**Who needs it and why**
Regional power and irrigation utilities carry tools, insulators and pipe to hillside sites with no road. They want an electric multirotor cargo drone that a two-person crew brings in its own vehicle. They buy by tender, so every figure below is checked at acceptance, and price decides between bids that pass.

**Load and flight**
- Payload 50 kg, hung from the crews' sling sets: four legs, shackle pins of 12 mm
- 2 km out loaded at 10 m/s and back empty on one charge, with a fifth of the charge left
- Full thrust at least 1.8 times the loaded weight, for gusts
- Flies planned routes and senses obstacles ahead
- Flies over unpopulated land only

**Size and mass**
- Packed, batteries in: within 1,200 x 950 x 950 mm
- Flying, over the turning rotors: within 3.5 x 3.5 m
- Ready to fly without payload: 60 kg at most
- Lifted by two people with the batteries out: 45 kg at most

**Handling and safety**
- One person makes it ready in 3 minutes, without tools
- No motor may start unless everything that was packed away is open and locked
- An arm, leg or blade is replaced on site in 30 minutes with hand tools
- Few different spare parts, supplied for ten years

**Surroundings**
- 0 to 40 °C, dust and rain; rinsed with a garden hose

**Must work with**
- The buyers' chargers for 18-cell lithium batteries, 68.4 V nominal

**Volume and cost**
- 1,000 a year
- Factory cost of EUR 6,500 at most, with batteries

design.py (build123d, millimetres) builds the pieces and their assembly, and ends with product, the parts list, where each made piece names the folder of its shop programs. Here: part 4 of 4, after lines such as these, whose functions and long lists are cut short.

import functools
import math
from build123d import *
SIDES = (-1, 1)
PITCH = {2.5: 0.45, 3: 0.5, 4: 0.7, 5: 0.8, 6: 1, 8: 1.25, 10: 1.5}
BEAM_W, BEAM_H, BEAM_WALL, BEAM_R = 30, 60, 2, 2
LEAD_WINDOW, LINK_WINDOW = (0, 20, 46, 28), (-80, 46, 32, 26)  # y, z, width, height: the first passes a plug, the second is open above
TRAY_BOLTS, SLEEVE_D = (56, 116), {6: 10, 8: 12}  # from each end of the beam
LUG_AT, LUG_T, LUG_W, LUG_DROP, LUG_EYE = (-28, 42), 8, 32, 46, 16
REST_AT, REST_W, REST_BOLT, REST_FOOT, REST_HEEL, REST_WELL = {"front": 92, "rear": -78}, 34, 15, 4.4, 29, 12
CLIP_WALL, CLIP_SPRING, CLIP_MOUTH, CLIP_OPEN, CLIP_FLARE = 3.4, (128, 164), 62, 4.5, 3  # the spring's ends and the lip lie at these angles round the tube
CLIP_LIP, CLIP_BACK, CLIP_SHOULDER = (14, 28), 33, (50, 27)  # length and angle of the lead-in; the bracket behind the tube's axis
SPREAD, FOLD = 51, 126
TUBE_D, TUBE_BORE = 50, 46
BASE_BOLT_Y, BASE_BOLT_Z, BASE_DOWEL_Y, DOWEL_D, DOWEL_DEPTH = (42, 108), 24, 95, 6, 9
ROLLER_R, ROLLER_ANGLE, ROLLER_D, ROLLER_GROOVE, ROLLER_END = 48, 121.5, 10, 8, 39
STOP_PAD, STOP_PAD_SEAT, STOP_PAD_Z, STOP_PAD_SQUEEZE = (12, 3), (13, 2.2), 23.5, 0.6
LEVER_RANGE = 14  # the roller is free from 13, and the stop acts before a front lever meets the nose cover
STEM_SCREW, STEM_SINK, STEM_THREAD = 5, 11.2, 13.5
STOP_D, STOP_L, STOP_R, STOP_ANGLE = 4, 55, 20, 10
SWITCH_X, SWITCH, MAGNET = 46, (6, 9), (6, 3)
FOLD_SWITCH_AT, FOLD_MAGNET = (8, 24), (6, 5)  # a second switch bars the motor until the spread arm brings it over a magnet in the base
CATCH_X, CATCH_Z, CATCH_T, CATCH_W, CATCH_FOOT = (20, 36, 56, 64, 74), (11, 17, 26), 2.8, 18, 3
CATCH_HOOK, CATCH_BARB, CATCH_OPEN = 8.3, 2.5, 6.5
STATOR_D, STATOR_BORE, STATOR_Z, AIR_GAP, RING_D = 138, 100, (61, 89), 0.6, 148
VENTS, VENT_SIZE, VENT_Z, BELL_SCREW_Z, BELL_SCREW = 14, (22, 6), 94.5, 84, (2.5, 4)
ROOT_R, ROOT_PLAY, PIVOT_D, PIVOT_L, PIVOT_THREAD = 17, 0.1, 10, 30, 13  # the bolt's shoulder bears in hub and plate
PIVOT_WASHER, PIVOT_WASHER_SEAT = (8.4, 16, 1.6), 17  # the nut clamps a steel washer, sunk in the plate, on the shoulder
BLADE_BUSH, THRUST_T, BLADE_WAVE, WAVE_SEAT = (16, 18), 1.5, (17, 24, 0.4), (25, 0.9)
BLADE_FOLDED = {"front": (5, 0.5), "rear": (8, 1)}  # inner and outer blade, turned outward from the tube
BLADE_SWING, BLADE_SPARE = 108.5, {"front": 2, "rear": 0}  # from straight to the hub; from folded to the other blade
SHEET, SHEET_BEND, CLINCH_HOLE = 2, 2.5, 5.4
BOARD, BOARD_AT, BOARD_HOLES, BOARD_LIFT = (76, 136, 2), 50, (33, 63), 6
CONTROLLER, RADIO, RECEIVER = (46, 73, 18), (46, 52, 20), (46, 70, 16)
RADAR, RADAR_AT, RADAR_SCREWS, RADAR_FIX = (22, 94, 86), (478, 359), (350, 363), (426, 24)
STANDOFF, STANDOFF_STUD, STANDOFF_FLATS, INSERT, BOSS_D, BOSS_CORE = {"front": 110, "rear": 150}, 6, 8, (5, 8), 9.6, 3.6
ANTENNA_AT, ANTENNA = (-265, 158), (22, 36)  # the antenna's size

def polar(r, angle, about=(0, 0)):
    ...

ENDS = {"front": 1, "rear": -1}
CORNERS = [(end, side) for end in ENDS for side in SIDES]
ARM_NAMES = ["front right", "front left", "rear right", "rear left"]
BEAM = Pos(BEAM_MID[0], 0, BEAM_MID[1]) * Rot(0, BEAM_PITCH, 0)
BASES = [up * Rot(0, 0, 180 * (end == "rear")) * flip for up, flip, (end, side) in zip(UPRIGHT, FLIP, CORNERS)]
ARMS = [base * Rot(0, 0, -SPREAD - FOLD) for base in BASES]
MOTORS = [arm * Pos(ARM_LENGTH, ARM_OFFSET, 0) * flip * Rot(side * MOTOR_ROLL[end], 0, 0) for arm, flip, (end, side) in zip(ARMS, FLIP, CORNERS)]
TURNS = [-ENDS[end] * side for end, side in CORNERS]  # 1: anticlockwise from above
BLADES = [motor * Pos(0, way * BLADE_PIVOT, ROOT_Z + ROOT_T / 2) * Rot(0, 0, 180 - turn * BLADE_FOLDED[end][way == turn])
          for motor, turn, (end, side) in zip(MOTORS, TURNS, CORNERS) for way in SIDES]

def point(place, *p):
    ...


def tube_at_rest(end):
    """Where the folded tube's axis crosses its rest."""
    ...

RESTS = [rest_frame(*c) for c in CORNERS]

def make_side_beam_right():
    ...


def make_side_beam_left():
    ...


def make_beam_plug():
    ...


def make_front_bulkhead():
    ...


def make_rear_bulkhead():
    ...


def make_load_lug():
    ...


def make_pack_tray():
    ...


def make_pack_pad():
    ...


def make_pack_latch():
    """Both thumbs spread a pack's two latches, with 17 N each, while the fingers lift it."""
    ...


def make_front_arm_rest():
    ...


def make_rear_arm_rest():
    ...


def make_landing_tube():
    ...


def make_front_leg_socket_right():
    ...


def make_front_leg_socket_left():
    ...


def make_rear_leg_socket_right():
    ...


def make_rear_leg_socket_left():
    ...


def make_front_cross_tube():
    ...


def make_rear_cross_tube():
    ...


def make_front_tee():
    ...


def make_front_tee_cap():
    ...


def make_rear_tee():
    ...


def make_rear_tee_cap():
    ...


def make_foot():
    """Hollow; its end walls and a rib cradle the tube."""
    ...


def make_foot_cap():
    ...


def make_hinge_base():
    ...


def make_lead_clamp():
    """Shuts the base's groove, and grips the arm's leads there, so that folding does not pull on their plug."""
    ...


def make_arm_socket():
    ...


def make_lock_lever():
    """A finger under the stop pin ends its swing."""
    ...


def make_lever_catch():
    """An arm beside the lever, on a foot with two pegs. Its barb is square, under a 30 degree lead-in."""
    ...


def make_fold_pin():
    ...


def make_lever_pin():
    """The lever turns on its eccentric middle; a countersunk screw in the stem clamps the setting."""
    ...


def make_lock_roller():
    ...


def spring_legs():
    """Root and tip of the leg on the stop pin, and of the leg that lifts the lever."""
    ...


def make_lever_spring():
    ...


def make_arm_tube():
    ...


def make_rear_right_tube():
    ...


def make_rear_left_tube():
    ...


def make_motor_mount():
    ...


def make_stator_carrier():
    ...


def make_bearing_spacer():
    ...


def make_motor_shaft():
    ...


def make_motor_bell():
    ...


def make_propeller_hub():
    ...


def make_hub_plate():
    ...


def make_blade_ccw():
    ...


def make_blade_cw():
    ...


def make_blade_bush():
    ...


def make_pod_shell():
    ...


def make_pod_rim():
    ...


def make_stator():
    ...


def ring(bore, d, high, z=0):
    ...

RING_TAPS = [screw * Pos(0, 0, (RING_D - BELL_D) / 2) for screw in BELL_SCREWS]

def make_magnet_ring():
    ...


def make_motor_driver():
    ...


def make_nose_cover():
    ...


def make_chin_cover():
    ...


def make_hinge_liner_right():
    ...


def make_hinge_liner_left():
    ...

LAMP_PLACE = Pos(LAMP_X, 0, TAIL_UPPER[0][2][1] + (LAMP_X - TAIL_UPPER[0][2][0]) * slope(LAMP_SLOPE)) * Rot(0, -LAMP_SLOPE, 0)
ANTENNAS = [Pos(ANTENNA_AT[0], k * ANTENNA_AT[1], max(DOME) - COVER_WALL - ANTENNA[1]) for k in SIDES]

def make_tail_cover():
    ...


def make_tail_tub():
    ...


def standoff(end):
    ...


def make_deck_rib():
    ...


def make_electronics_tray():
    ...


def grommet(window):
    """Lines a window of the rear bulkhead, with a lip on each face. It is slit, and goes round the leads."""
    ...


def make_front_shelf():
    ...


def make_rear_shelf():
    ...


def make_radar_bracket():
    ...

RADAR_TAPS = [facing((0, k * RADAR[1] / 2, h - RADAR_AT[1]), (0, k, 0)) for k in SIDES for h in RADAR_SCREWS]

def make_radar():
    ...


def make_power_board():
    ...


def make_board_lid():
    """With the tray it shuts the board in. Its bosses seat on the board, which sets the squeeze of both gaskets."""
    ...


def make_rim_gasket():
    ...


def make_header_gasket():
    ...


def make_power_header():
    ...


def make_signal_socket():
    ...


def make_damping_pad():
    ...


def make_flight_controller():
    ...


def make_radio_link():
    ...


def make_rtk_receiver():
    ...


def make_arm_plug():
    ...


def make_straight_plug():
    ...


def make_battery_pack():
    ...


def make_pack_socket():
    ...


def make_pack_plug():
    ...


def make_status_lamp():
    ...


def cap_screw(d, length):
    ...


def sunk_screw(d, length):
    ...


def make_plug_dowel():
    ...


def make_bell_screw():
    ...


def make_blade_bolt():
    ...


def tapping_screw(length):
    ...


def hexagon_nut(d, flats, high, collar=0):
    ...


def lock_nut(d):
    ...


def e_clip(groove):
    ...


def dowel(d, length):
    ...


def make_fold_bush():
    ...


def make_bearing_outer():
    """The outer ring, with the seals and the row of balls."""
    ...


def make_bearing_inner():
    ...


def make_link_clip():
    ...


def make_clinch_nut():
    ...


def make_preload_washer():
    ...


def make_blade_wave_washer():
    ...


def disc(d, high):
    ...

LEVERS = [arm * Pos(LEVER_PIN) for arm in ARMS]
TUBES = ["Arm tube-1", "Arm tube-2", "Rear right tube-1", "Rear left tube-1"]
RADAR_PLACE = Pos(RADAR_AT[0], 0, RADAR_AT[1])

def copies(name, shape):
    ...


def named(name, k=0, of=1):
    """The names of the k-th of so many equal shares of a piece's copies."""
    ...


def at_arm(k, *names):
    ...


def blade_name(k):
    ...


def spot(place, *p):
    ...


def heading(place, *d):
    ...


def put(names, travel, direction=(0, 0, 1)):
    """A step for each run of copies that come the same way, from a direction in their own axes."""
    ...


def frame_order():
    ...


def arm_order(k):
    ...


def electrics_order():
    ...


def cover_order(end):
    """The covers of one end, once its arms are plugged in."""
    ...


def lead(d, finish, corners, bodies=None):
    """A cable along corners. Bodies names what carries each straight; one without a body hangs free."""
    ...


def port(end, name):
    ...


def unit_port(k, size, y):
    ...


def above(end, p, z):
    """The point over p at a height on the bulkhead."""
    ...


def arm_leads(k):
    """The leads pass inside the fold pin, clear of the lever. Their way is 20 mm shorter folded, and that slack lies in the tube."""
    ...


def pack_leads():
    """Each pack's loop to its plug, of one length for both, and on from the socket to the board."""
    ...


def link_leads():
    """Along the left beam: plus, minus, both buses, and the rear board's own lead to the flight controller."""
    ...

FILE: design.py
def avionics_leads():
    hop = lambda a, b, end, z: lead(3, "black", [a, above(end, a, z), above(end, b, z), b])
    leads = [hop(port("front", "throttle"), unit_port(0, CONTROLLER, 0), "front", 8), hop(port("front", "bus"), unit_port(0, CONTROLLER, -12), "front", 8), hop(port("front", "radio"), unit_port(1, RADIO, -12), "front", 8),
             hop(unit_port(0, CONTROLLER, -24), unit_port(1, RADIO, 12), "front", 8), hop(port("rear", "bus"), unit_port(2, RECEIVER, 12), "rear", 28)]
    start, radar = port("front", "radar"), point(RADAR_PLACE, 0, -20, RADAR[2] / 2)
    leads.append(lead(3, "black", [start, above("front", start, 22), (radar.X, radar.Y, above("front", start, 22).Z), radar]))
    for k, antenna in zip(SIDES, ANTENNAS):
        start, stud = unit_port(2, RECEIVER, -k * 24), antenna.position
        leads.append(lead(3, "black", [start, (start.X, start.Y, 664), (-290, k * 84, 664), (stud.X, k * 126, 646), (stud.X, stud.Y, 646), stud]))
    start = port("rear", "radio")
    return leads + [lead(3, "black", [start, above("rear", start, 104), LAMP_PLACE.position - Vector(0, 0, 20), LAMP_PLACE.position])]


def made(folder, material, finish, **more):
    return {"folder": folder, "material": material, "finish": finish, **more}


def bought(what, material, finish, grams, **more):
    return {"bought": what, "material": material, "finish": finish, "grams": grams, **more}


def thread(male, d, start, end, pitch=None):
    return {"male": male, "d": d, "pitch": pitch or PITCH[d], "from": list(start), "to": list(end)}


if __name__ == "__main__":
    assembly = Compound(children=[
        *copies("Side beam right", make_side_beam_right()),  # Side beam right
        *copies("Side beam left", make_side_beam_left()),  # Side beam left
        *copies("Beam plug", make_beam_plug()),  # Beam plug
        *copies("Front bulkhead", make_front_bulkhead()),  # Front bulkhead
        *copies("Rear bulkhead", make_rear_bulkhead()),  # Rear bulkhead
        *copies("Plug screw", sunk_screw(8, 30)),  # Plug screw
        *copies("Plug dowel", make_plug_dowel()),  # Plug dowel
        *copies("Pack tray", make_pack_tray()),  # Pack tray
        *copies("Pack pad", make_pack_pad()),  # Pack pad
        *copies("Pack latch", make_pack_latch()),  # Pack latch
        *copies("Latch screw", cap_screw(4, 10)),  # Latch screw
        *copies("Latch nut", make_clinch_nut()),  # Latch nut
        *copies("Tray bolt", cap_screw(6, 40)),  # Tray bolt

        *copies("Tray nut", lock_nut(6)),  # Tray nut
        *copies("Load lug", make_load_lug()),  # Load lug
        *copies("Lug bolt", cap_screw(8, 50)),  # Lug bolt
        *copies("Lug nut", lock_nut(8)),  # Lug nut
        *copies("Lug sleeve", ring(8.4, SLEEVE_D[8], BEAM_W - BEAM_WALL)),  # Lug sleeve
        *copies("Beam sleeve", ring(6.4, SLEEVE_D[6], BEAM_W - BEAM_WALL)),  # Beam sleeve
        *copies("Front arm rest", make_front_arm_rest()),  # Front arm rest
        *copies("Rear arm rest", make_rear_arm_rest()),  # Rear arm rest
        *copies("Link clip", make_link_clip()),  # Link clip
        *copies("Rest bolt", cap_screw(6, 45)),  # Rest bolt
        *copies("Rest washer", ring(6.4, 12, 1.6)),  # Rest washer
        *copies("Rest nut", lock_nut(6)),  # Rest nut
        *copies("Front leg socket right", make_front_leg_socket_right()),  # Front leg socket right
        *copies("Front leg socket left", make_front_leg_socket_left()),  # Front leg socket left
        *copies("Rear leg socket right", make_rear_leg_socket_right()),  # Rear leg socket right
        *copies("Rear leg socket left", make_rear_leg_socket_left()),  # Rear leg socket left
        *copies("Leg socket bolt", cap_screw(8, 80)),  # Leg socket bolt
        *copies("Landing tube", make_landing_tube()),  # Landing tube
        *copies("Leg bolt", cap_screw(6, 45)),  # Leg bolt
        *copies("Leg nut", lock_nut(6)),  # Leg nut
        *copies("Front cross tube", make_front_cross_tube()),  # Front cross tube
        *copies("Rear cross tube", make_rear_cross_tube()),  # Rear cross tube
        *copies("Front tee", make_front_tee()),  # Front tee
        *copies("Front tee cap", make_front_tee_cap()),  # Front tee cap
        *copies("Rear tee", make_rear_tee()),  # Rear tee
        *copies("Rear tee cap", make_rear_tee_cap()),  # Rear tee cap
        *copies("Tee screw", cap_screw(5, 16)),  # Tee screw
        *copies("Tee bolt", cap_screw(5, 40)),  # Tee bolt
        *copies("Tee nut", lock_nut(5)),  # Tee nut
        *copies("Foot", make_foot()),  # Foot
        *copies("Foot cap", make_foot_cap()),  # Foot cap
        *copies("Foot screw", tapping_screw(13)),  # Foot screw
        *copies("Hinge base", make_hinge_base()),  # Hinge base
        *copies("Stop pad", disc(*STOP_PAD)),  # Stop pad
        *copies("Lead clamp", make_lead_clamp()),  # Lead clamp
        *copies("Clamp screw", cap_screw(4, 10)),  # Clamp screw
        *copies("Base dowel", dowel(DOWEL_D, 16)),  # Base dowel
        *copies("Base bolt", cap_screw(8, 25)),  # Base bolt
        *copies("Fold pin", make_fold_pin()),  # Fold pin
        *copies("Fold pin clip", e_clip(9)),  # Fold pin clip
        *copies("Arm socket", make_arm_socket()),  # Arm socket
        *copies("Fold bush", make_fold_bush()),  # Fold bush
        *copies("Socket screw", cap_screw(5, 20)),  # Socket screw
        *copies("Socket bolt", cap_screw(5, 65)),  # Socket bolt
        *copies("Socket nut", lock_nut(5)),  # Socket nut
        *copies("Lock lever", make_lock_lever()),  # Lock lever
        *copies("Lever spring", make_lever_spring()),  # Lever spring
        *copies("Stop pin", dowel(STOP_D, STOP_L)),  # Stop pin
        *copies("Lever pin", make_lever_pin()),  # Lever pin
        *copies("Lever screw", sunk_screw(STEM_SCREW, 16)),  # Lever screw
        *copies("Lock roller", make_lock_roller()),  # Lock roller
        *copies("Roller clip", e_clip(ROLLER_GROOVE)),  # Roller clip
        *copies("Lever catch", make_lever_catch()),  # Lever catch
        *copies("Catch screw", cap_screw(3, 10)),  # Catch screw
        *copies("Lock switch", disc(*SWITCH)),  # Lock switch
        *copies("Lock magnet", disc(*MAGNET)),  # Lock magnet
        *copies("Fold switch", disc(*SWITCH)),  # Fold switch
        *copies("Fold magnet", disc(*FOLD_MAGNET)),  # Fold magnet
        *copies("Arm tube", make_arm_tube()),  # Arm tube
        *copies("Rear right tube", make_rear_right_tube()),  # Rear right tube
        *copies("Rear left tube", make_rear_left_tube()),  # Rear left tube
        *copies("Motor mount", make_motor_mount()),  # Motor mount
        *copies("Mount screw", cap_screw(5, 25)),  # Mount screw
        *copies("Mount bolt", cap_screw(5, 60)),  # Mount bolt
        *copies("Motor driver", make_motor_driver()),  # Motor driver
        *copies("Driver screw", cap_screw(4, 20)),  # Driver screw
        *copies("Pod shell", make_pod_shell()),  # Pod shell
        *copies("Pod rim", make_pod_rim()),  # Pod rim
        *copies("Pod screw", cap_screw(4, 10)),  # Pod screw
        *copies("Stator carrier", make_stator_carrier()),  # Stator carrier
        *copies("Carrier screw", cap_screw(5, 16)),  # Carrier screw
        *copies("Stator", make_stator()),  # Stator
        *copies("Bearing outer ring", make_bearing_outer()),  # Bearing outer ring
        *copies("Bearing inner ring", make_bearing_inner()),  # Bearing inner ring
        *copies("Bearing spacer", make_bearing_spacer()),  # Bearing spacer
        *copies("Preload washer", make_preload_washer()),  # Preload washer
        *copies("Motor shaft", make_motor_shaft()),  # Motor shaft
        *copies("Motor bell", make_motor_bell()),  # Motor bell
        *copies("Magnet ring", make_magnet_ring()),  # Magnet ring
        *copies("Bell screw", make_bell_screw()),  # Bell screw
        *copies("Shaft washer", ring(8.4, 21, 4)),  # Shaft washer
        *copies("Shaft screw", cap_screw(8, 20)),  # Shaft screw
        *copies("Propeller hub", make_propeller_hub()),  # Propeller hub
        *copies("Hub plate", make_hub_plate()),  # Hub plate
        *copies("Hub screw", cap_screw(5, 40)),  # Hub screw
        *copies("Blade CCW", make_blade_ccw()),  # Blade CCW
        *copies("Blade CW", make_blade_cw()),  # Blade CW
        *copies("Blade bush", make_blade_bush()),  # Blade bush
        *copies("Blade bolt", make_blade_bolt()),  # Blade bolt
        *copies("Pivot washer", ring(*PIVOT_WASHER)),  # Pivot washer
        *copies("Blade nut", hexagon_nut(8, 13, 5.4, 6.8)),  # Blade nut
        *copies("Blade washer", ring(BLADE_BUSH[0] + 0.1, 2 * ROOT_R, THRUST_T)),  # Blade washer
        *copies("Blade wave washer", make_blade_wave_washer()),  # Blade wave washer
        *copies("Lead grommet", grommet(LEAD_WINDOW)),  # Lead grommet
        *copies("Link grommet", grommet(LINK_WINDOW)),  # Link grommet
        *copies("Electronics tray", make_electronics_tray()),  # Electronics tray
        *copies("Front shelf", make_front_shelf()),  # Front shelf
        *copies("Rear shelf", make_rear_shelf()),  # Rear shelf
        *copies("Deck rib", make_deck_rib()),  # Deck rib
        *copies("Rib screw", cap_screw(4, 16)),  # Rib screw
        *copies("Deck screw", cap_screw(4, 10)),  # Deck screw
        *copies("Shelf bolt", cap_screw(5, 10)),  # Shelf bolt
        *copies("Board standoff", ring(3, 4.2, BOARD_LIFT + SHEET)),  # Board standoff
        *copies("Power board", make_power_board()),  # Power board
        *copies("Power header", make_power_header()),  # Power header
        *copies("Signal socket", make_signal_socket()),  # Signal socket
        *copies("Board lid", make_board_lid()),  # Board lid
        *copies("Rim gasket", make_rim_gasket()),  # Rim gasket
        *copies("Header gasket", make_header_gasket()),  # Header gasket
        *copies("Board screw", cap_screw(3, 25)),  # Board screw
        *copies("Arm plug", make_arm_plug()),  # Arm plug
        *copies("Elbow plug", make_arm_plug()),  # Elbow plug
        *copies("Straight plug", make_straight_plug()),  # Straight plug
        *copies("Damping pad", make_damping_pad()),  # Damping pad
        *copies("Flight controller", make_flight_controller()),  # Flight controller
        *copies("Radio link", make_radio_link()),  # Radio link
        *copies("RTK receiver", make_rtk_receiver()),  # RTK receiver
        *copies("Pack socket", make_pack_socket()),  # Pack socket
        *copies("Pack plug", make_pack_plug()),  # Pack plug
        *copies("Shelf nut", make_clinch_nut()),  # Shelf nut
        *copies("Shelf screw", cap_screw(4, 10)),  # Shelf screw
        *copies("Battery pack", make_battery_pack()),  # Battery pack
        *copies("Nose cover", make_nose_cover()),  # Nose cover
        *copies("Chin cover", make_chin_cover()),  # Chin cover
        *copies("Tail cover", make_tail_cover()),  # Tail cover
        *copies("Tail tub", make_tail_tub()),  # Tail tub
        *copies("Hinge liner right", make_hinge_liner_right()),  # Hinge liner right
        *copies("Hinge liner left", make_hinge_liner_left()),  # Hinge liner left
        *copies("Liner screw", tapping_screw(13)),  # Liner screw
        *copies("Nose standoff", standoff("front")),  # Nose standoff
        *copies("Tail standoff", standoff("rear")),  # Tail standoff
        *copies("Cover insert", ring(4, *INSERT, -INSERT[1])),  # Cover insert
        *copies("Cover screw", cap_screw(4, 10)),  # Cover screw
        *copies("Radar bracket", make_radar_bracket()),  # Radar bracket
        *copies("Radar", make_radar()),  # Radar
        *copies("Radar screw", cap_screw(3, 10)),  # Radar screw
        *copies("Radar bracket screw", tapping_screw(13)),  # Radar bracket screw
        *copies("Antenna", disc(*ANTENNA)),  # Antenna
        *copies("Status lamp", make_status_lamp()),  # Status lamp
    ])

    BLACK, NYLON, WHITE = "#232325 anodised", "#262628 plastic", "#e9eaec plastic"
    MADE = {
        ("aluminium 6061-T6", BLACK): ["Side beam right", "Side beam left", "Beam plug", "Front bulkhead", "Rear bulkhead", "Load lug", "Front leg socket right", "Front leg socket left",
                                       "Rear leg socket right", "Rear leg socket left", "Landing tube", "Front cross tube", "Rear cross tube", "Deck rib", "Arm socket", "Lock lever",
                                       "Motor mount", "Stator carrier", "Motor bell", "Propeller hub", "Hub plate"],
        ("aluminium 7075-T6", BLACK): ["Hinge base"], ("aluminium 6061-T6", "aluminium"): ["Bearing spacer"],
        ("aluminium 5052-H32", BLACK): ["Pack tray", "Electronics tray", "Front shelf", "Rear shelf", "Radar bracket"],
        ("stainless steel 420", "blackened steel"): ["Fold pin", "Lever pin", "Lock roller"], ("stainless steel 420", "stainless steel"): ["Motor shaft"],
        ("PA6-GF30", NYLON): ["Pod shell", "Pod rim", "Pack latch", "Front arm rest", "Rear arm rest", "Front tee", "Front tee cap", "Rear tee", "Rear tee cap", "Foot", "Foot cap", "Lead clamp", "Board lid"],
        ("PA6", NYLON): ["Lever catch"], ("ASA", NYLON): ["Hinge liner right", "Hinge liner left"],
        ("foam", "black foam"): ["Damping pad", "Pack pad", "Rim gasket", "Header gasket"], ("FR4", "green plastic"): ["Power board"],
        ("ASA", WHITE): ["Nose cover", "Chin cover", "Tail cover", "Tail tub"],
    }
    # Every screw that goes into tapped metal is set with medium thread-locking compound, which no join names
    # The plug screws are of class 10.9, tightened to 18 kN; the blade nuts are tightened to 8 kN
    STANDARD = {
        "CLINCH M4": ["Shelf nut", "Latch nut"], "DIN6799 8": ["Roller clip"], "DIN6799 9": ["Fold pin clip"], "ISO7380 M2.5x4": ["Bell screw"],
        "ISO7040 M5": ["Tee nut", "Socket nut"], "ISO7040 M6": ["Tray nut", "Rest nut", "Leg nut"], "ISO7040 M8": ["Lug nut"],
        "ISO10642 M5x16": ["Lever screw"], "ISO10642 M8x30": ["Plug screw"], "ISO2338 6x16": ["Base dowel"], "ISO4762 M3x10": ["Radar screw", "Catch screw"], "ISO4762 M3x25": ["Board screw"],
        "ISO4762 M4x10": ["Pod screw", "Shelf screw", "Latch screw", "Clamp screw", "Deck screw", "Cover screw"], "ISO4762 M4x16": ["Rib screw"], "ISO4762 M4x20": ["Driver screw"],
        "ISO4762 M5x10": ["Shelf bolt"], "ISO4762 M5x16": ["Carrier screw", "Tee screw"], "ISO4762 M5x20": ["Socket screw"],
        "ISO4762 M5x25": ["Mount screw"], "ISO4762 M5x40": ["Tee bolt", "Hub screw"], "ISO4762 M5x60": ["Mount bolt"], "ISO4762 M5x65": ["Socket bolt"],
        "ISO4762 M6x40": ["Tray bolt"], "ISO4762 M6x45": ["Leg bolt", "Rest bolt"], "ISO4762 M8x20": ["Shaft screw"],
        "ISO4762 M8x25": ["Base bolt"], "ISO4762 M8x50": ["Lug bolt"], "ISO4762 M8x80": ["Leg socket bolt"], "ISO7089 M6": ["Rest washer"], "ISO7089 M8": ["Pivot washer"],
        "STANDOFF M3x8": ["Board standoff"], "TAPPING 4.2x13": ["Foot screw", "Radar bracket screw", "Liner screw"],
    }
    BLADE_UNIT = "folding propeller blade 56 x 20 inch, "
    MOTOR_KIT = "frameless outer-rotor motor kit 138 x 28, 45 rpm/V, 18S, 18 N m rated at 40 °C, 35 N m peak"
    PACK_PAIR = "keyed, latching, touch-proof battery connector, 100 V, 225 A, 400 A for 30 s, with 4 signal pins, IP67"
    HEADER_RATING = "keyed and latching, 100 V, 225 A, 400 A for 10 s, with 4 signal pins, IP67"
    TUBE_UNIT = "carbon fibre tube 50 x 46, with an insulating glass ply round both ends and its cut edges sealed, chamfered and drilled for the "
    pieces = {
        **{name: made(name.lower().replace(" ", "_"), *look) for look, names in MADE.items() for name in names},
        **{name: {"bought": size, "finish": "#2b2b2d zinc flake"} for size, names in STANDARD.items() for name in names},
        **{name: bought(TUBE_UNIT + arm, "carbon fibre composite", "#303032 plastic", 320) for name, arm in (("Arm tube", "front arms"), ("Rear right tube", "rear right arm"), ("Rear left tube", "rear left arm"))},
        "Blade CCW": bought(BLADE_UNIT + "anticlockwise", "carbon-filled nylon", "#3a3a3c plastic", 290),
        "Blade CW": bought(BLADE_UNIT + "clockwise", "carbon-filled nylon", "#3a3a3c plastic", 290),
        "Stator": bought(MOTOR_KIT, "electrical steel and copper", "copper", 1400),
        "Magnet ring": bought(MOTOR_KIT, "steel and neodymium magnets", "bright steel", 455, threads=[thread(False, BELL_SCREW[0], p.position, point(p, 0, 0, -3.5)) for p in RING_TAPS]),
        "Motor driver": bought("potted sensorless FOC motor controller, 100 V, 200 A peak, braking limited to 84 V, PWM and CAN throttle, two interlock inputs, screw terminals under a gasketed cover with a seal round each lead, IP65", "aluminium", BLACK, 230),
        "Battery pack": bought("smart lithium battery pack 18S, 68.4 V, 15 Ah, 15C, 25C in bursts, IP65, with fuse, thermistor, CAN, and a protection board that switches its output", "lithium cells in a polymer case", "#2e2e30 plastic", 6750),
        "Lead grommet": bought("slit oblong EPDM grommet for a 46 x 28 opening, 8 panel", "rubber", "black rubber", 4),
        "Link grommet": bought("open EPDM grommet for a 32 x 9 notch, 8 panel", "rubber", "black rubber", 2),
        "Pack socket": bought(PACK_PAIR, "PA6", NYLON, 35), "Pack plug": bought(PACK_PAIR, "PA6", NYLON, 60),
        "Power header": bought("board header, " + HEADER_RATING, "PA6", NYLON, 26), "Straight plug": bought("straight cable plug, " + HEADER_RATING, "PA6", "yellow plastic", 24),
        **dict.fromkeys(("Arm plug", "Elbow plug"), bought("right-angle cable plug, " + HEADER_RATING, "PA6", "yellow plastic", 24)),
        "Signal socket": bought("keyed M8 board socket, 6 pins, IP67 mated or not", "PA6", NYLON, 4),
        **dict.fromkeys(("Lock switch", "Fold switch"), bought("potted omnipolar Hall switch 6 x 9, 5 V, 3 wires, operating at 40 mT", "PBT", NYLON, 1)),
        "Lock magnet": {"bought": "MAGNET 6x3"}, "Fold magnet": {"bought": "MAGNET 6x5", "finish": "black paint"},
        "Flight controller": bought("flight controller 5 V 3 W, IP67, with IMU, barometer, compass, two supply inputs, PWM outputs and two CAN ports", "aluminium", BLACK, 90),
        "Radio link": bought("control and video radio 12 V 6 W, IP67, with built-in antennas", "aluminium", BLACK, 70),
        "RTK receiver": bought("dual-antenna RTK receiver 5 V 2 W, IP67, CAN", "aluminium", BLACK, 70),
        "Antenna": bought("embedded helical GNSS antenna 22 x 36, with an adhesive pad on its top", "ASA", NYLON, 18),
        **{f"{name} standoff": bought(f"hexagon standoff M4 x {high}, male and female, {STANDOFF_FLATS} across flats", "aluminium", BLACK, round(0.15 * high),
                                      threads=[thread(False, 4, (0, 0, 0), (0, 0, 10)), thread(True, 4, (0, 0, high), (0, 0, high + STANDOFF_STUD))]) for name, high in zip(("Nose", "Tail"), STANDOFF.values())},
        "Status lamp": bought("status lamp 12 V 1 W, self-adhesive", "PC", "#18181a plastic", 10),
        "Radar": bought("obstacle radar 12 V 3 W, IP67, CAN", "PC", "#2c2c2e plastic", 150, threads=[thread(False, 3, p.position, point(p, 0, 0, -10)) for p in RADAR_TAPS]),
        "Fold bush": bought("flanged composite bush 12 x 14 x 12, flange 20", "mild steel strip with sintered bronze and PTFE lining", "tin-plated steel", 4.9),
        "Lever spring": bought("torsion spring 1.4 x 14.2, 8 coils, 60 degrees of preload, black oxide", "stainless spring steel 301", "blackened steel", 3),
        "Stop pin": bought("hardened dowel pin 4 m6 x 55, DIN 6325", "hardened stainless steel", "stainless steel", 5.4),
        "Link clip": bought("rubber-lined P-clip 15 x 12, for M6", "stainless steel and EPDM", "black rubber", 7),
        "Preload washer": bought("wave spring washer 17 x 24 x 0.25, for 17 mm shaft, 1.9 free, 30 N at 0.9", "stainless spring steel 301", "stainless steel", 0.43, flexible=True),
        "Shaft washer": bought("heavy washer DIN 7349 M8, 8.4 x 21 x 4", "stainless steel", "stainless steel", 9),
        "Blade bolt": bought("shoulder screw 10 x 30, M8, ISO 7379, 12.9", "alloy steel 12.9", "#b8bcc0 zinc flake", 33, threads=[thread(True, 8, (0, 0, 0), (0, 0, -PIVOT_THREAD))]),
        "Blade nut": bought("all-metal lock nut M8, low, 13 across flats, 6.8 high", "steel class 10", "#2b2b2d zinc flake", 4.5, threads=[thread(False, 8, (0, 0, 0), (0, 0, 6.8))]),
        "Blade bush": bought("plain bush 10 x 16 x 18", "phosphor bronze", "bronze", 19),
        "Blade washer": bought("PTFE-faced thrust washer 16 x 34 x 1.5", "stainless steel with PTFE facing", "blackened steel", 7.5),
        "Blade wave washer": bought("wave spring washer 17 x 24 x 0.4, for 17 mm shaft, 1.5 free, 115 N at 1.0", "stainless spring steel 301", "stainless steel", 0.7, flexible=True),
        "Stop pad": bought("self-adhesive polyurethane disc 12 x 3, 95 Shore A", "polyurethane rubber", "black rubber", 0.4),
        "Plug dowel": bought("hollow dowel 12 m6 x 8.4 x 10, hardened", "hardened stainless steel", "stainless steel", 4.3),
        "Beam sleeve": bought("aluminium spacer 10 x 6.4 x 28", "aluminium", "aluminium", 3.5), "Lug sleeve": bought("aluminium spacer 12 x 8.4 x 28", "aluminium", "aluminium", 4.4),
        "Bearing outer ring": {"bought": "BEARING 6003"}, "Bearing inner ring": {"bought": "BEARING 6003"},
        "Cover insert": {"bought": "INSERT M4x8"},
    }

    straight = {f"{arm} blade {i + 1}": 90 - hand * turn * BLADE_FOLDED[end][hand == turn] for arm, turn, (end, side) in zip(ARM_NAMES, TURNS, CORNERS) for i, hand in enumerate(SIDES)}
    bodies, joints, limbs, stops, joins = {"frame": ["Front bulkhead-1"]}, [], [], [], []
    for k, arm in enumerate(ARM_NAMES):
        n, fold, lever, rotor = k + 1, f"{arm} fold", f"{arm} lock", f"{arm} rotor"
        bodies[f"{arm} arm"] = at_arm(k, "Arm socket", "Fold bush", "Socket screw", "Socket bolt", "Socket nut", "Lever spring", "Stop pin", "Lever pin", "Lever screw", "Lever catch", "Catch screw", "Lock switch", "Fold switch", "Motor mount", "Mount screw",
                                      "Mount bolt", "Motor driver", "Driver screw", "Pod shell", "Pod rim", "Pod screw", "Stator carrier", "Carrier screw", "Stator", "Bearing outer ring", "Bearing spacer") + [TUBES[k]]
        bodies[f"{arm} lever"] = at_arm(k, "Lock lever", "Lock roller", "Roller clip", "Lock magnet")
        bodies[rotor] = at_arm(k, "Motor shaft", "Motor bell", "Magnet ring", "Bell screw", "Bearing inner ring", "Preload washer", "Shaft washer", "Shaft screw", "Propeller hub", "Hub plate", "Hub screw",
                               "Blade bolt", "Pivot washer", "Blade nut", "Blade washer", "Blade wave washer")
        end = CORNERS[k][0]
        rest, tube, catch, jaws = f"{end.title()} arm rest-{k % 2 + 1}", tube_at_rest(end), f"{arm} catch", {f"{arm} jaw {i + 1}": hand for i, hand in enumerate(SIDES)}
        limbs += [{"name": catch, "of": f"Lever catch-{n}", "box": [[CATCH_X[1] + 0.5, 40, 5], [CATCH_X[4] + 1, 70, CATCH_Z[1] - 1.5]], "at": spot(ARMS[k], CATCH_X[1], 50, CATCH_Z[0] + CATCH_T / 2),
                   "axis": heading(ARMS[k], 0, -1, 0), "range": [0, CATCH_OPEN]}]
        for name, hand in jaws.items():
            root = polar(TUBE_D / 2 + CLIP_WALL / 2, CLIP_SPRING[1] - 8)
            low, high = sorted(round(tube.Z + hand * z, 2) for z in (root[1], TUBE_D))
            limbs += [{"name": name, "of": rest, "box": [[-REST_W, round(tube.Y - CLIP_BACK + 2, 2), low], [REST_W, round(tube.Y + TUBE_D, 2), high]],
                       "at": spot(RESTS[k], 0, tube.Y + root[0], tube.Z + hand * root[1]), "axis": heading(RESTS[k], hand, 0, 0), "range": [0, CLIP_OPEN]}]
        free = {catch: CATCH_OPEN, lever: LEVER_RANGE, **dict.fromkeys(jaws, CLIP_OPEN)}
        spread = {**free, fold: FOLD}
        # Folded, the jaws hold the arm; spread, it is clamped between the roller and the pads
        joints += [
            {"name": fold, "type": "hinge", "on": "frame", "moves": f"{arm} arm", "at": spot(BASES[k], 0, 0, 0), "axis": heading(BASES[k], 0, 0, 1), "range": [0, FOLD],
             "after": free, "holds_by": [rest, TUBES[k]]},
            {"name": lever, "type": "hinge", "on": f"{arm} arm", "moves": f"{arm} lever", "at": spot(LEVERS[k], 0, 0, 0), "axis": heading(LEVERS[k], 0, 0, 1), "range": [0, LEVER_RANGE],
             "after": {catch: CATCH_OPEN}, "holds_by": [f"Lever catch-{n}", f"Lock lever-{n}"]},
            {"name": rotor, "type": "hinge", "on": f"{arm} arm", "moves": rotor, "at": spot(MOTORS[k], 0, 0, STATOR_Z[0]), "axis": heading(MOTORS[k], 0, 0, TURNS[k]), "after": spread}]
        stops += [{"joint": fold, "at": FOLD, "between": [f"Arm socket-{n}", f"Stop pad-{2 * n}"]}, {"joint": lever, "at": 0, "between": [f"Lock lever-{n}", f"Arm socket-{n}"]},
                  {"joint": lever, "at": LEVER_RANGE, "between": [f"Lock lever-{n}", f"Stop pin-{n}"]}]
        for i, hand in enumerate(SIDES):
            name = f"{arm} blade {i + 1}"
            bodies[name] = [blade_name(2 * k + i), f"Blade bush-{2 * k + i + 1}"]
            joins.append([*bodies[name], "press"])
            joints.append({"name": name, "type": "hinge", "on": rotor, "moves": name, "at": spot(BLADES[2 * k + i], 0, 0, 0), "axis": heading(MOTORS[k], 0, 0, -hand),
                           "range": [-BLADE_SPARE[end], straight[name] + BLADE_SWING], "after": spread, "holds_by": [f"Blade wave washer-{2 * k + i + 1}", blade_name(2 * k + i)]})
        # The pod's rim is welded by ultrasound; stator and magnet ring are bonded with retaining compound
        joins += [[a, f"{b}-{n}", how] for name, b, how in (("Fold bush", "Arm socket", "press"), ("Stop pin", "Arm socket", "press"), ("Base dowel", "Hinge base", "press"), ("Plug dowel", "Beam plug", "press"),
                                                            ("Stop pad", "Hinge base", "glue"), ("Lock switch", "Arm socket", "glue"), ("Lock magnet", "Lock lever", "glue"),
                                                            ("Fold switch", "Arm socket", "glue"), ("Fold magnet", "Hinge base", "glue"),
                                                            ("Stator", "Stator carrier", "glue"), ("Magnet ring", "Motor bell", "glue"), ("Motor shaft", "Motor bell", "press"),
                                                            ("Bearing outer ring", "Stator carrier", "press"), ("Pod rim", "Pod shell", "weld")) for a in at_arm(k, name)]
        joins += [[TUBES[k], f"{name}-{n}", "clamp"] for name in ("Arm socket", "Motor mount")]
        joins += [[half, f"Landing tube-{k % 2 + 1}", "clamp"] for half in (f"Foot-{n}", f"Foot cap-{n}", f"{end.title()} tee-{k % 2 + 1}", f"{end.title()} tee cap-{k % 2 + 1}")]
    for k, end in enumerate(ENDS):
        # The cover inserts are set with heat
        joins += [[a, b, how] for name, b, how in (("Board standoff", f"Electronics tray-{k + 1}", "press"), ("Shelf nut", f"{end.title()} shelf-1", "press"), ("Latch nut", f"Pack tray-{k + 1}", "press"),
                                                   ("Power header", f"Power board-{k + 1}", "solder"), ("Signal socket", f"Power board-{k + 1}", "solder"), ("Pack pad", f"Pack tray-{k + 1}", "glue"),
                                                   ("Rim gasket", f"Electronics tray-{k + 1}", "glue"), ("Header gasket", f"Board lid-{k + 1}", "glue"),
                                                   ("Cover insert", f"{('Nose', 'Tail')[k]} cover-1", "press"), ("Pack latch", f"Battery pack-{k + 1}", "snap"), ("Pack plug", f"Pack socket-{k + 1}", "snap")) for a in named(name, k, 2)]
    plugs = ["Straight plug-1", "Straight plug-2", "Arm plug-1", "Arm plug-2", "Elbow plug-1", "Straight plug-3", "Arm plug-4", "Arm plug-3"]
    joins += [[plug, header, "snap"] for plug, header in zip(plugs, named("Power header"))]
    for k, unit in enumerate(("Flight controller-1", "Radio link-1", "RTK receiver-1")):
        joins += [[unit, f"Damping pad-{k + 1}", "glue"], [f"Damping pad-{k + 1}", f"Electronics tray-{k // 2 + 1}", "glue"]]
    joins += [[f"{name} grommet-1", "Rear bulkhead-1", "snap"] for name in ("Lead", "Link")]
    joins += [[unit, "Tail cover-1", "glue"] for unit in ("Status lamp-1", *named("Antenna"))]

    every = lambda joint, value: {f"{arm} {joint}": value for arm in ARM_NAMES}
    LOAD_POINT = Pos(point(BEAM, sum(LUG_AT) / 2, 0, 0)) * Pos(0, 0, -LUG_DROP)

    product = {
        "name": "Folding cargo quadcopter, 50 kg",
        "yearly": 1000,
        "pieces": pieces,
        "bodies": bodies,
        "joins": joins,
        "joints": joints,
        "limbs": limbs,
        "stops": stops,
        "springs": [{"copy": f"Lever spring-{k + 1}", "from": [f"{arm} arm", spot(LEVERS[k], *spring_legs()[0][1])], "to": [f"{arm} lever", spot(LEVERS[k], *spring_legs()[1][1])]} for k, arm in enumerate(ARM_NAMES)],
        # Direct drive, 2,450 rpm; the controllers find the rotor's angle from the windings and brake electrically
        "drives": [{"joint": f"{arm} rotor", "by": [f"Stator-{k + 1}", f"Magnet ring-{k + 1}"], "rated": 18, "peak": 35, "speed": 14700} for k, arm in enumerate(ARM_NAMES)],
        "tools": [{"on": "Load lug-1", "at": spot(LOAD_POINT, 0, 0, 0), "payload_kg": 50}],
        "carries": [{"on": named("Load lug"), "newtons": 490}],
        "balances": True,
        # Rails
        # 68.4 V, 78 V full: two packs of 15 Ah, each through its plug and 25 mm2 leads to one power board, and joined by the link. Up to 194 A in loaded hover,
        #   which one pack alone can give (225 A); 660 A for seconds, of 750 A. A pack keeps its output off until both are plugged in, within 1 V of
        #   each other, and switched on, so that an empty socket is dead. Each reports its cells, current and temperature on the system bus.
        # 12 V, 1 A: a step-down converter on each board, with its own fuse. Front: radio and radar. Rear: status lamp, and a spare port for a cargo release.
        # 5 V, 1 A: a second converter on each board, with its own fuse. Each feeds one of the flight controller's two inputs; the rear one also the RTK
        #   receiver, which has a coaxial lead to each antenna.
        # Each motor: three phase leads from the controller on its mount. That has two 10 mm2 leads (up to 49 A in hover, 165 A for seconds) and a signal lead
        #   from an arm plug, all through the hinge, and a lead from each of the hinge's two Hall switches: it starts only with the arm spread and the lever shut.
        # Throttle: a PWM line to each controller, through the boards' throttle ports; if that fails, the motor bus takes over.
        # Two CAN buses at 250 kbit/s, each ended by 120 ohm on both boards: one for the motors alone, one for packs, radar, radio and receiver.
        # Stop: the remote's motor stop, or the loss of both PWM and CAN, shuts a controller down; the packs' switches and plugs isolate the aircraft.
        # No brakes, encoders or fans. Each arm's leads lie in a braided sleeve from the hinge to the controller
        "cables": [c for k in range(4) for c in arm_leads(k)] + pack_leads() + link_leads() + avionics_leads(),
        "order": frame_order() + electrics_order() + [s for k, end in enumerate(ENDS) for s in arm_order(2 * k) + arm_order(2 * k + 1) + cover_order(end)] + put(named("Battery pack"), 230) + put(named("Pack plug"), 30),
        "show": [{"move": {limb["name"]: limb["range"][1] for limb in limbs}, "seconds": 0.2}, {"move": every("lock", LEVER_RANGE), "seconds": 0.3}, {"move": every("fold", FOLD), "seconds": 2},
                 {"move": every("lock", 0), "seconds": 0.3}, {"move": {limb["name"]: 0 for limb in limbs}, "seconds": 0.2},
                 {"move": straight, "seconds": 1.1}, {"move": every("rotor", 720), "seconds": 2, "steady": True}],
        "spec": {"grams": 53000, "volts": 68.4},
    }
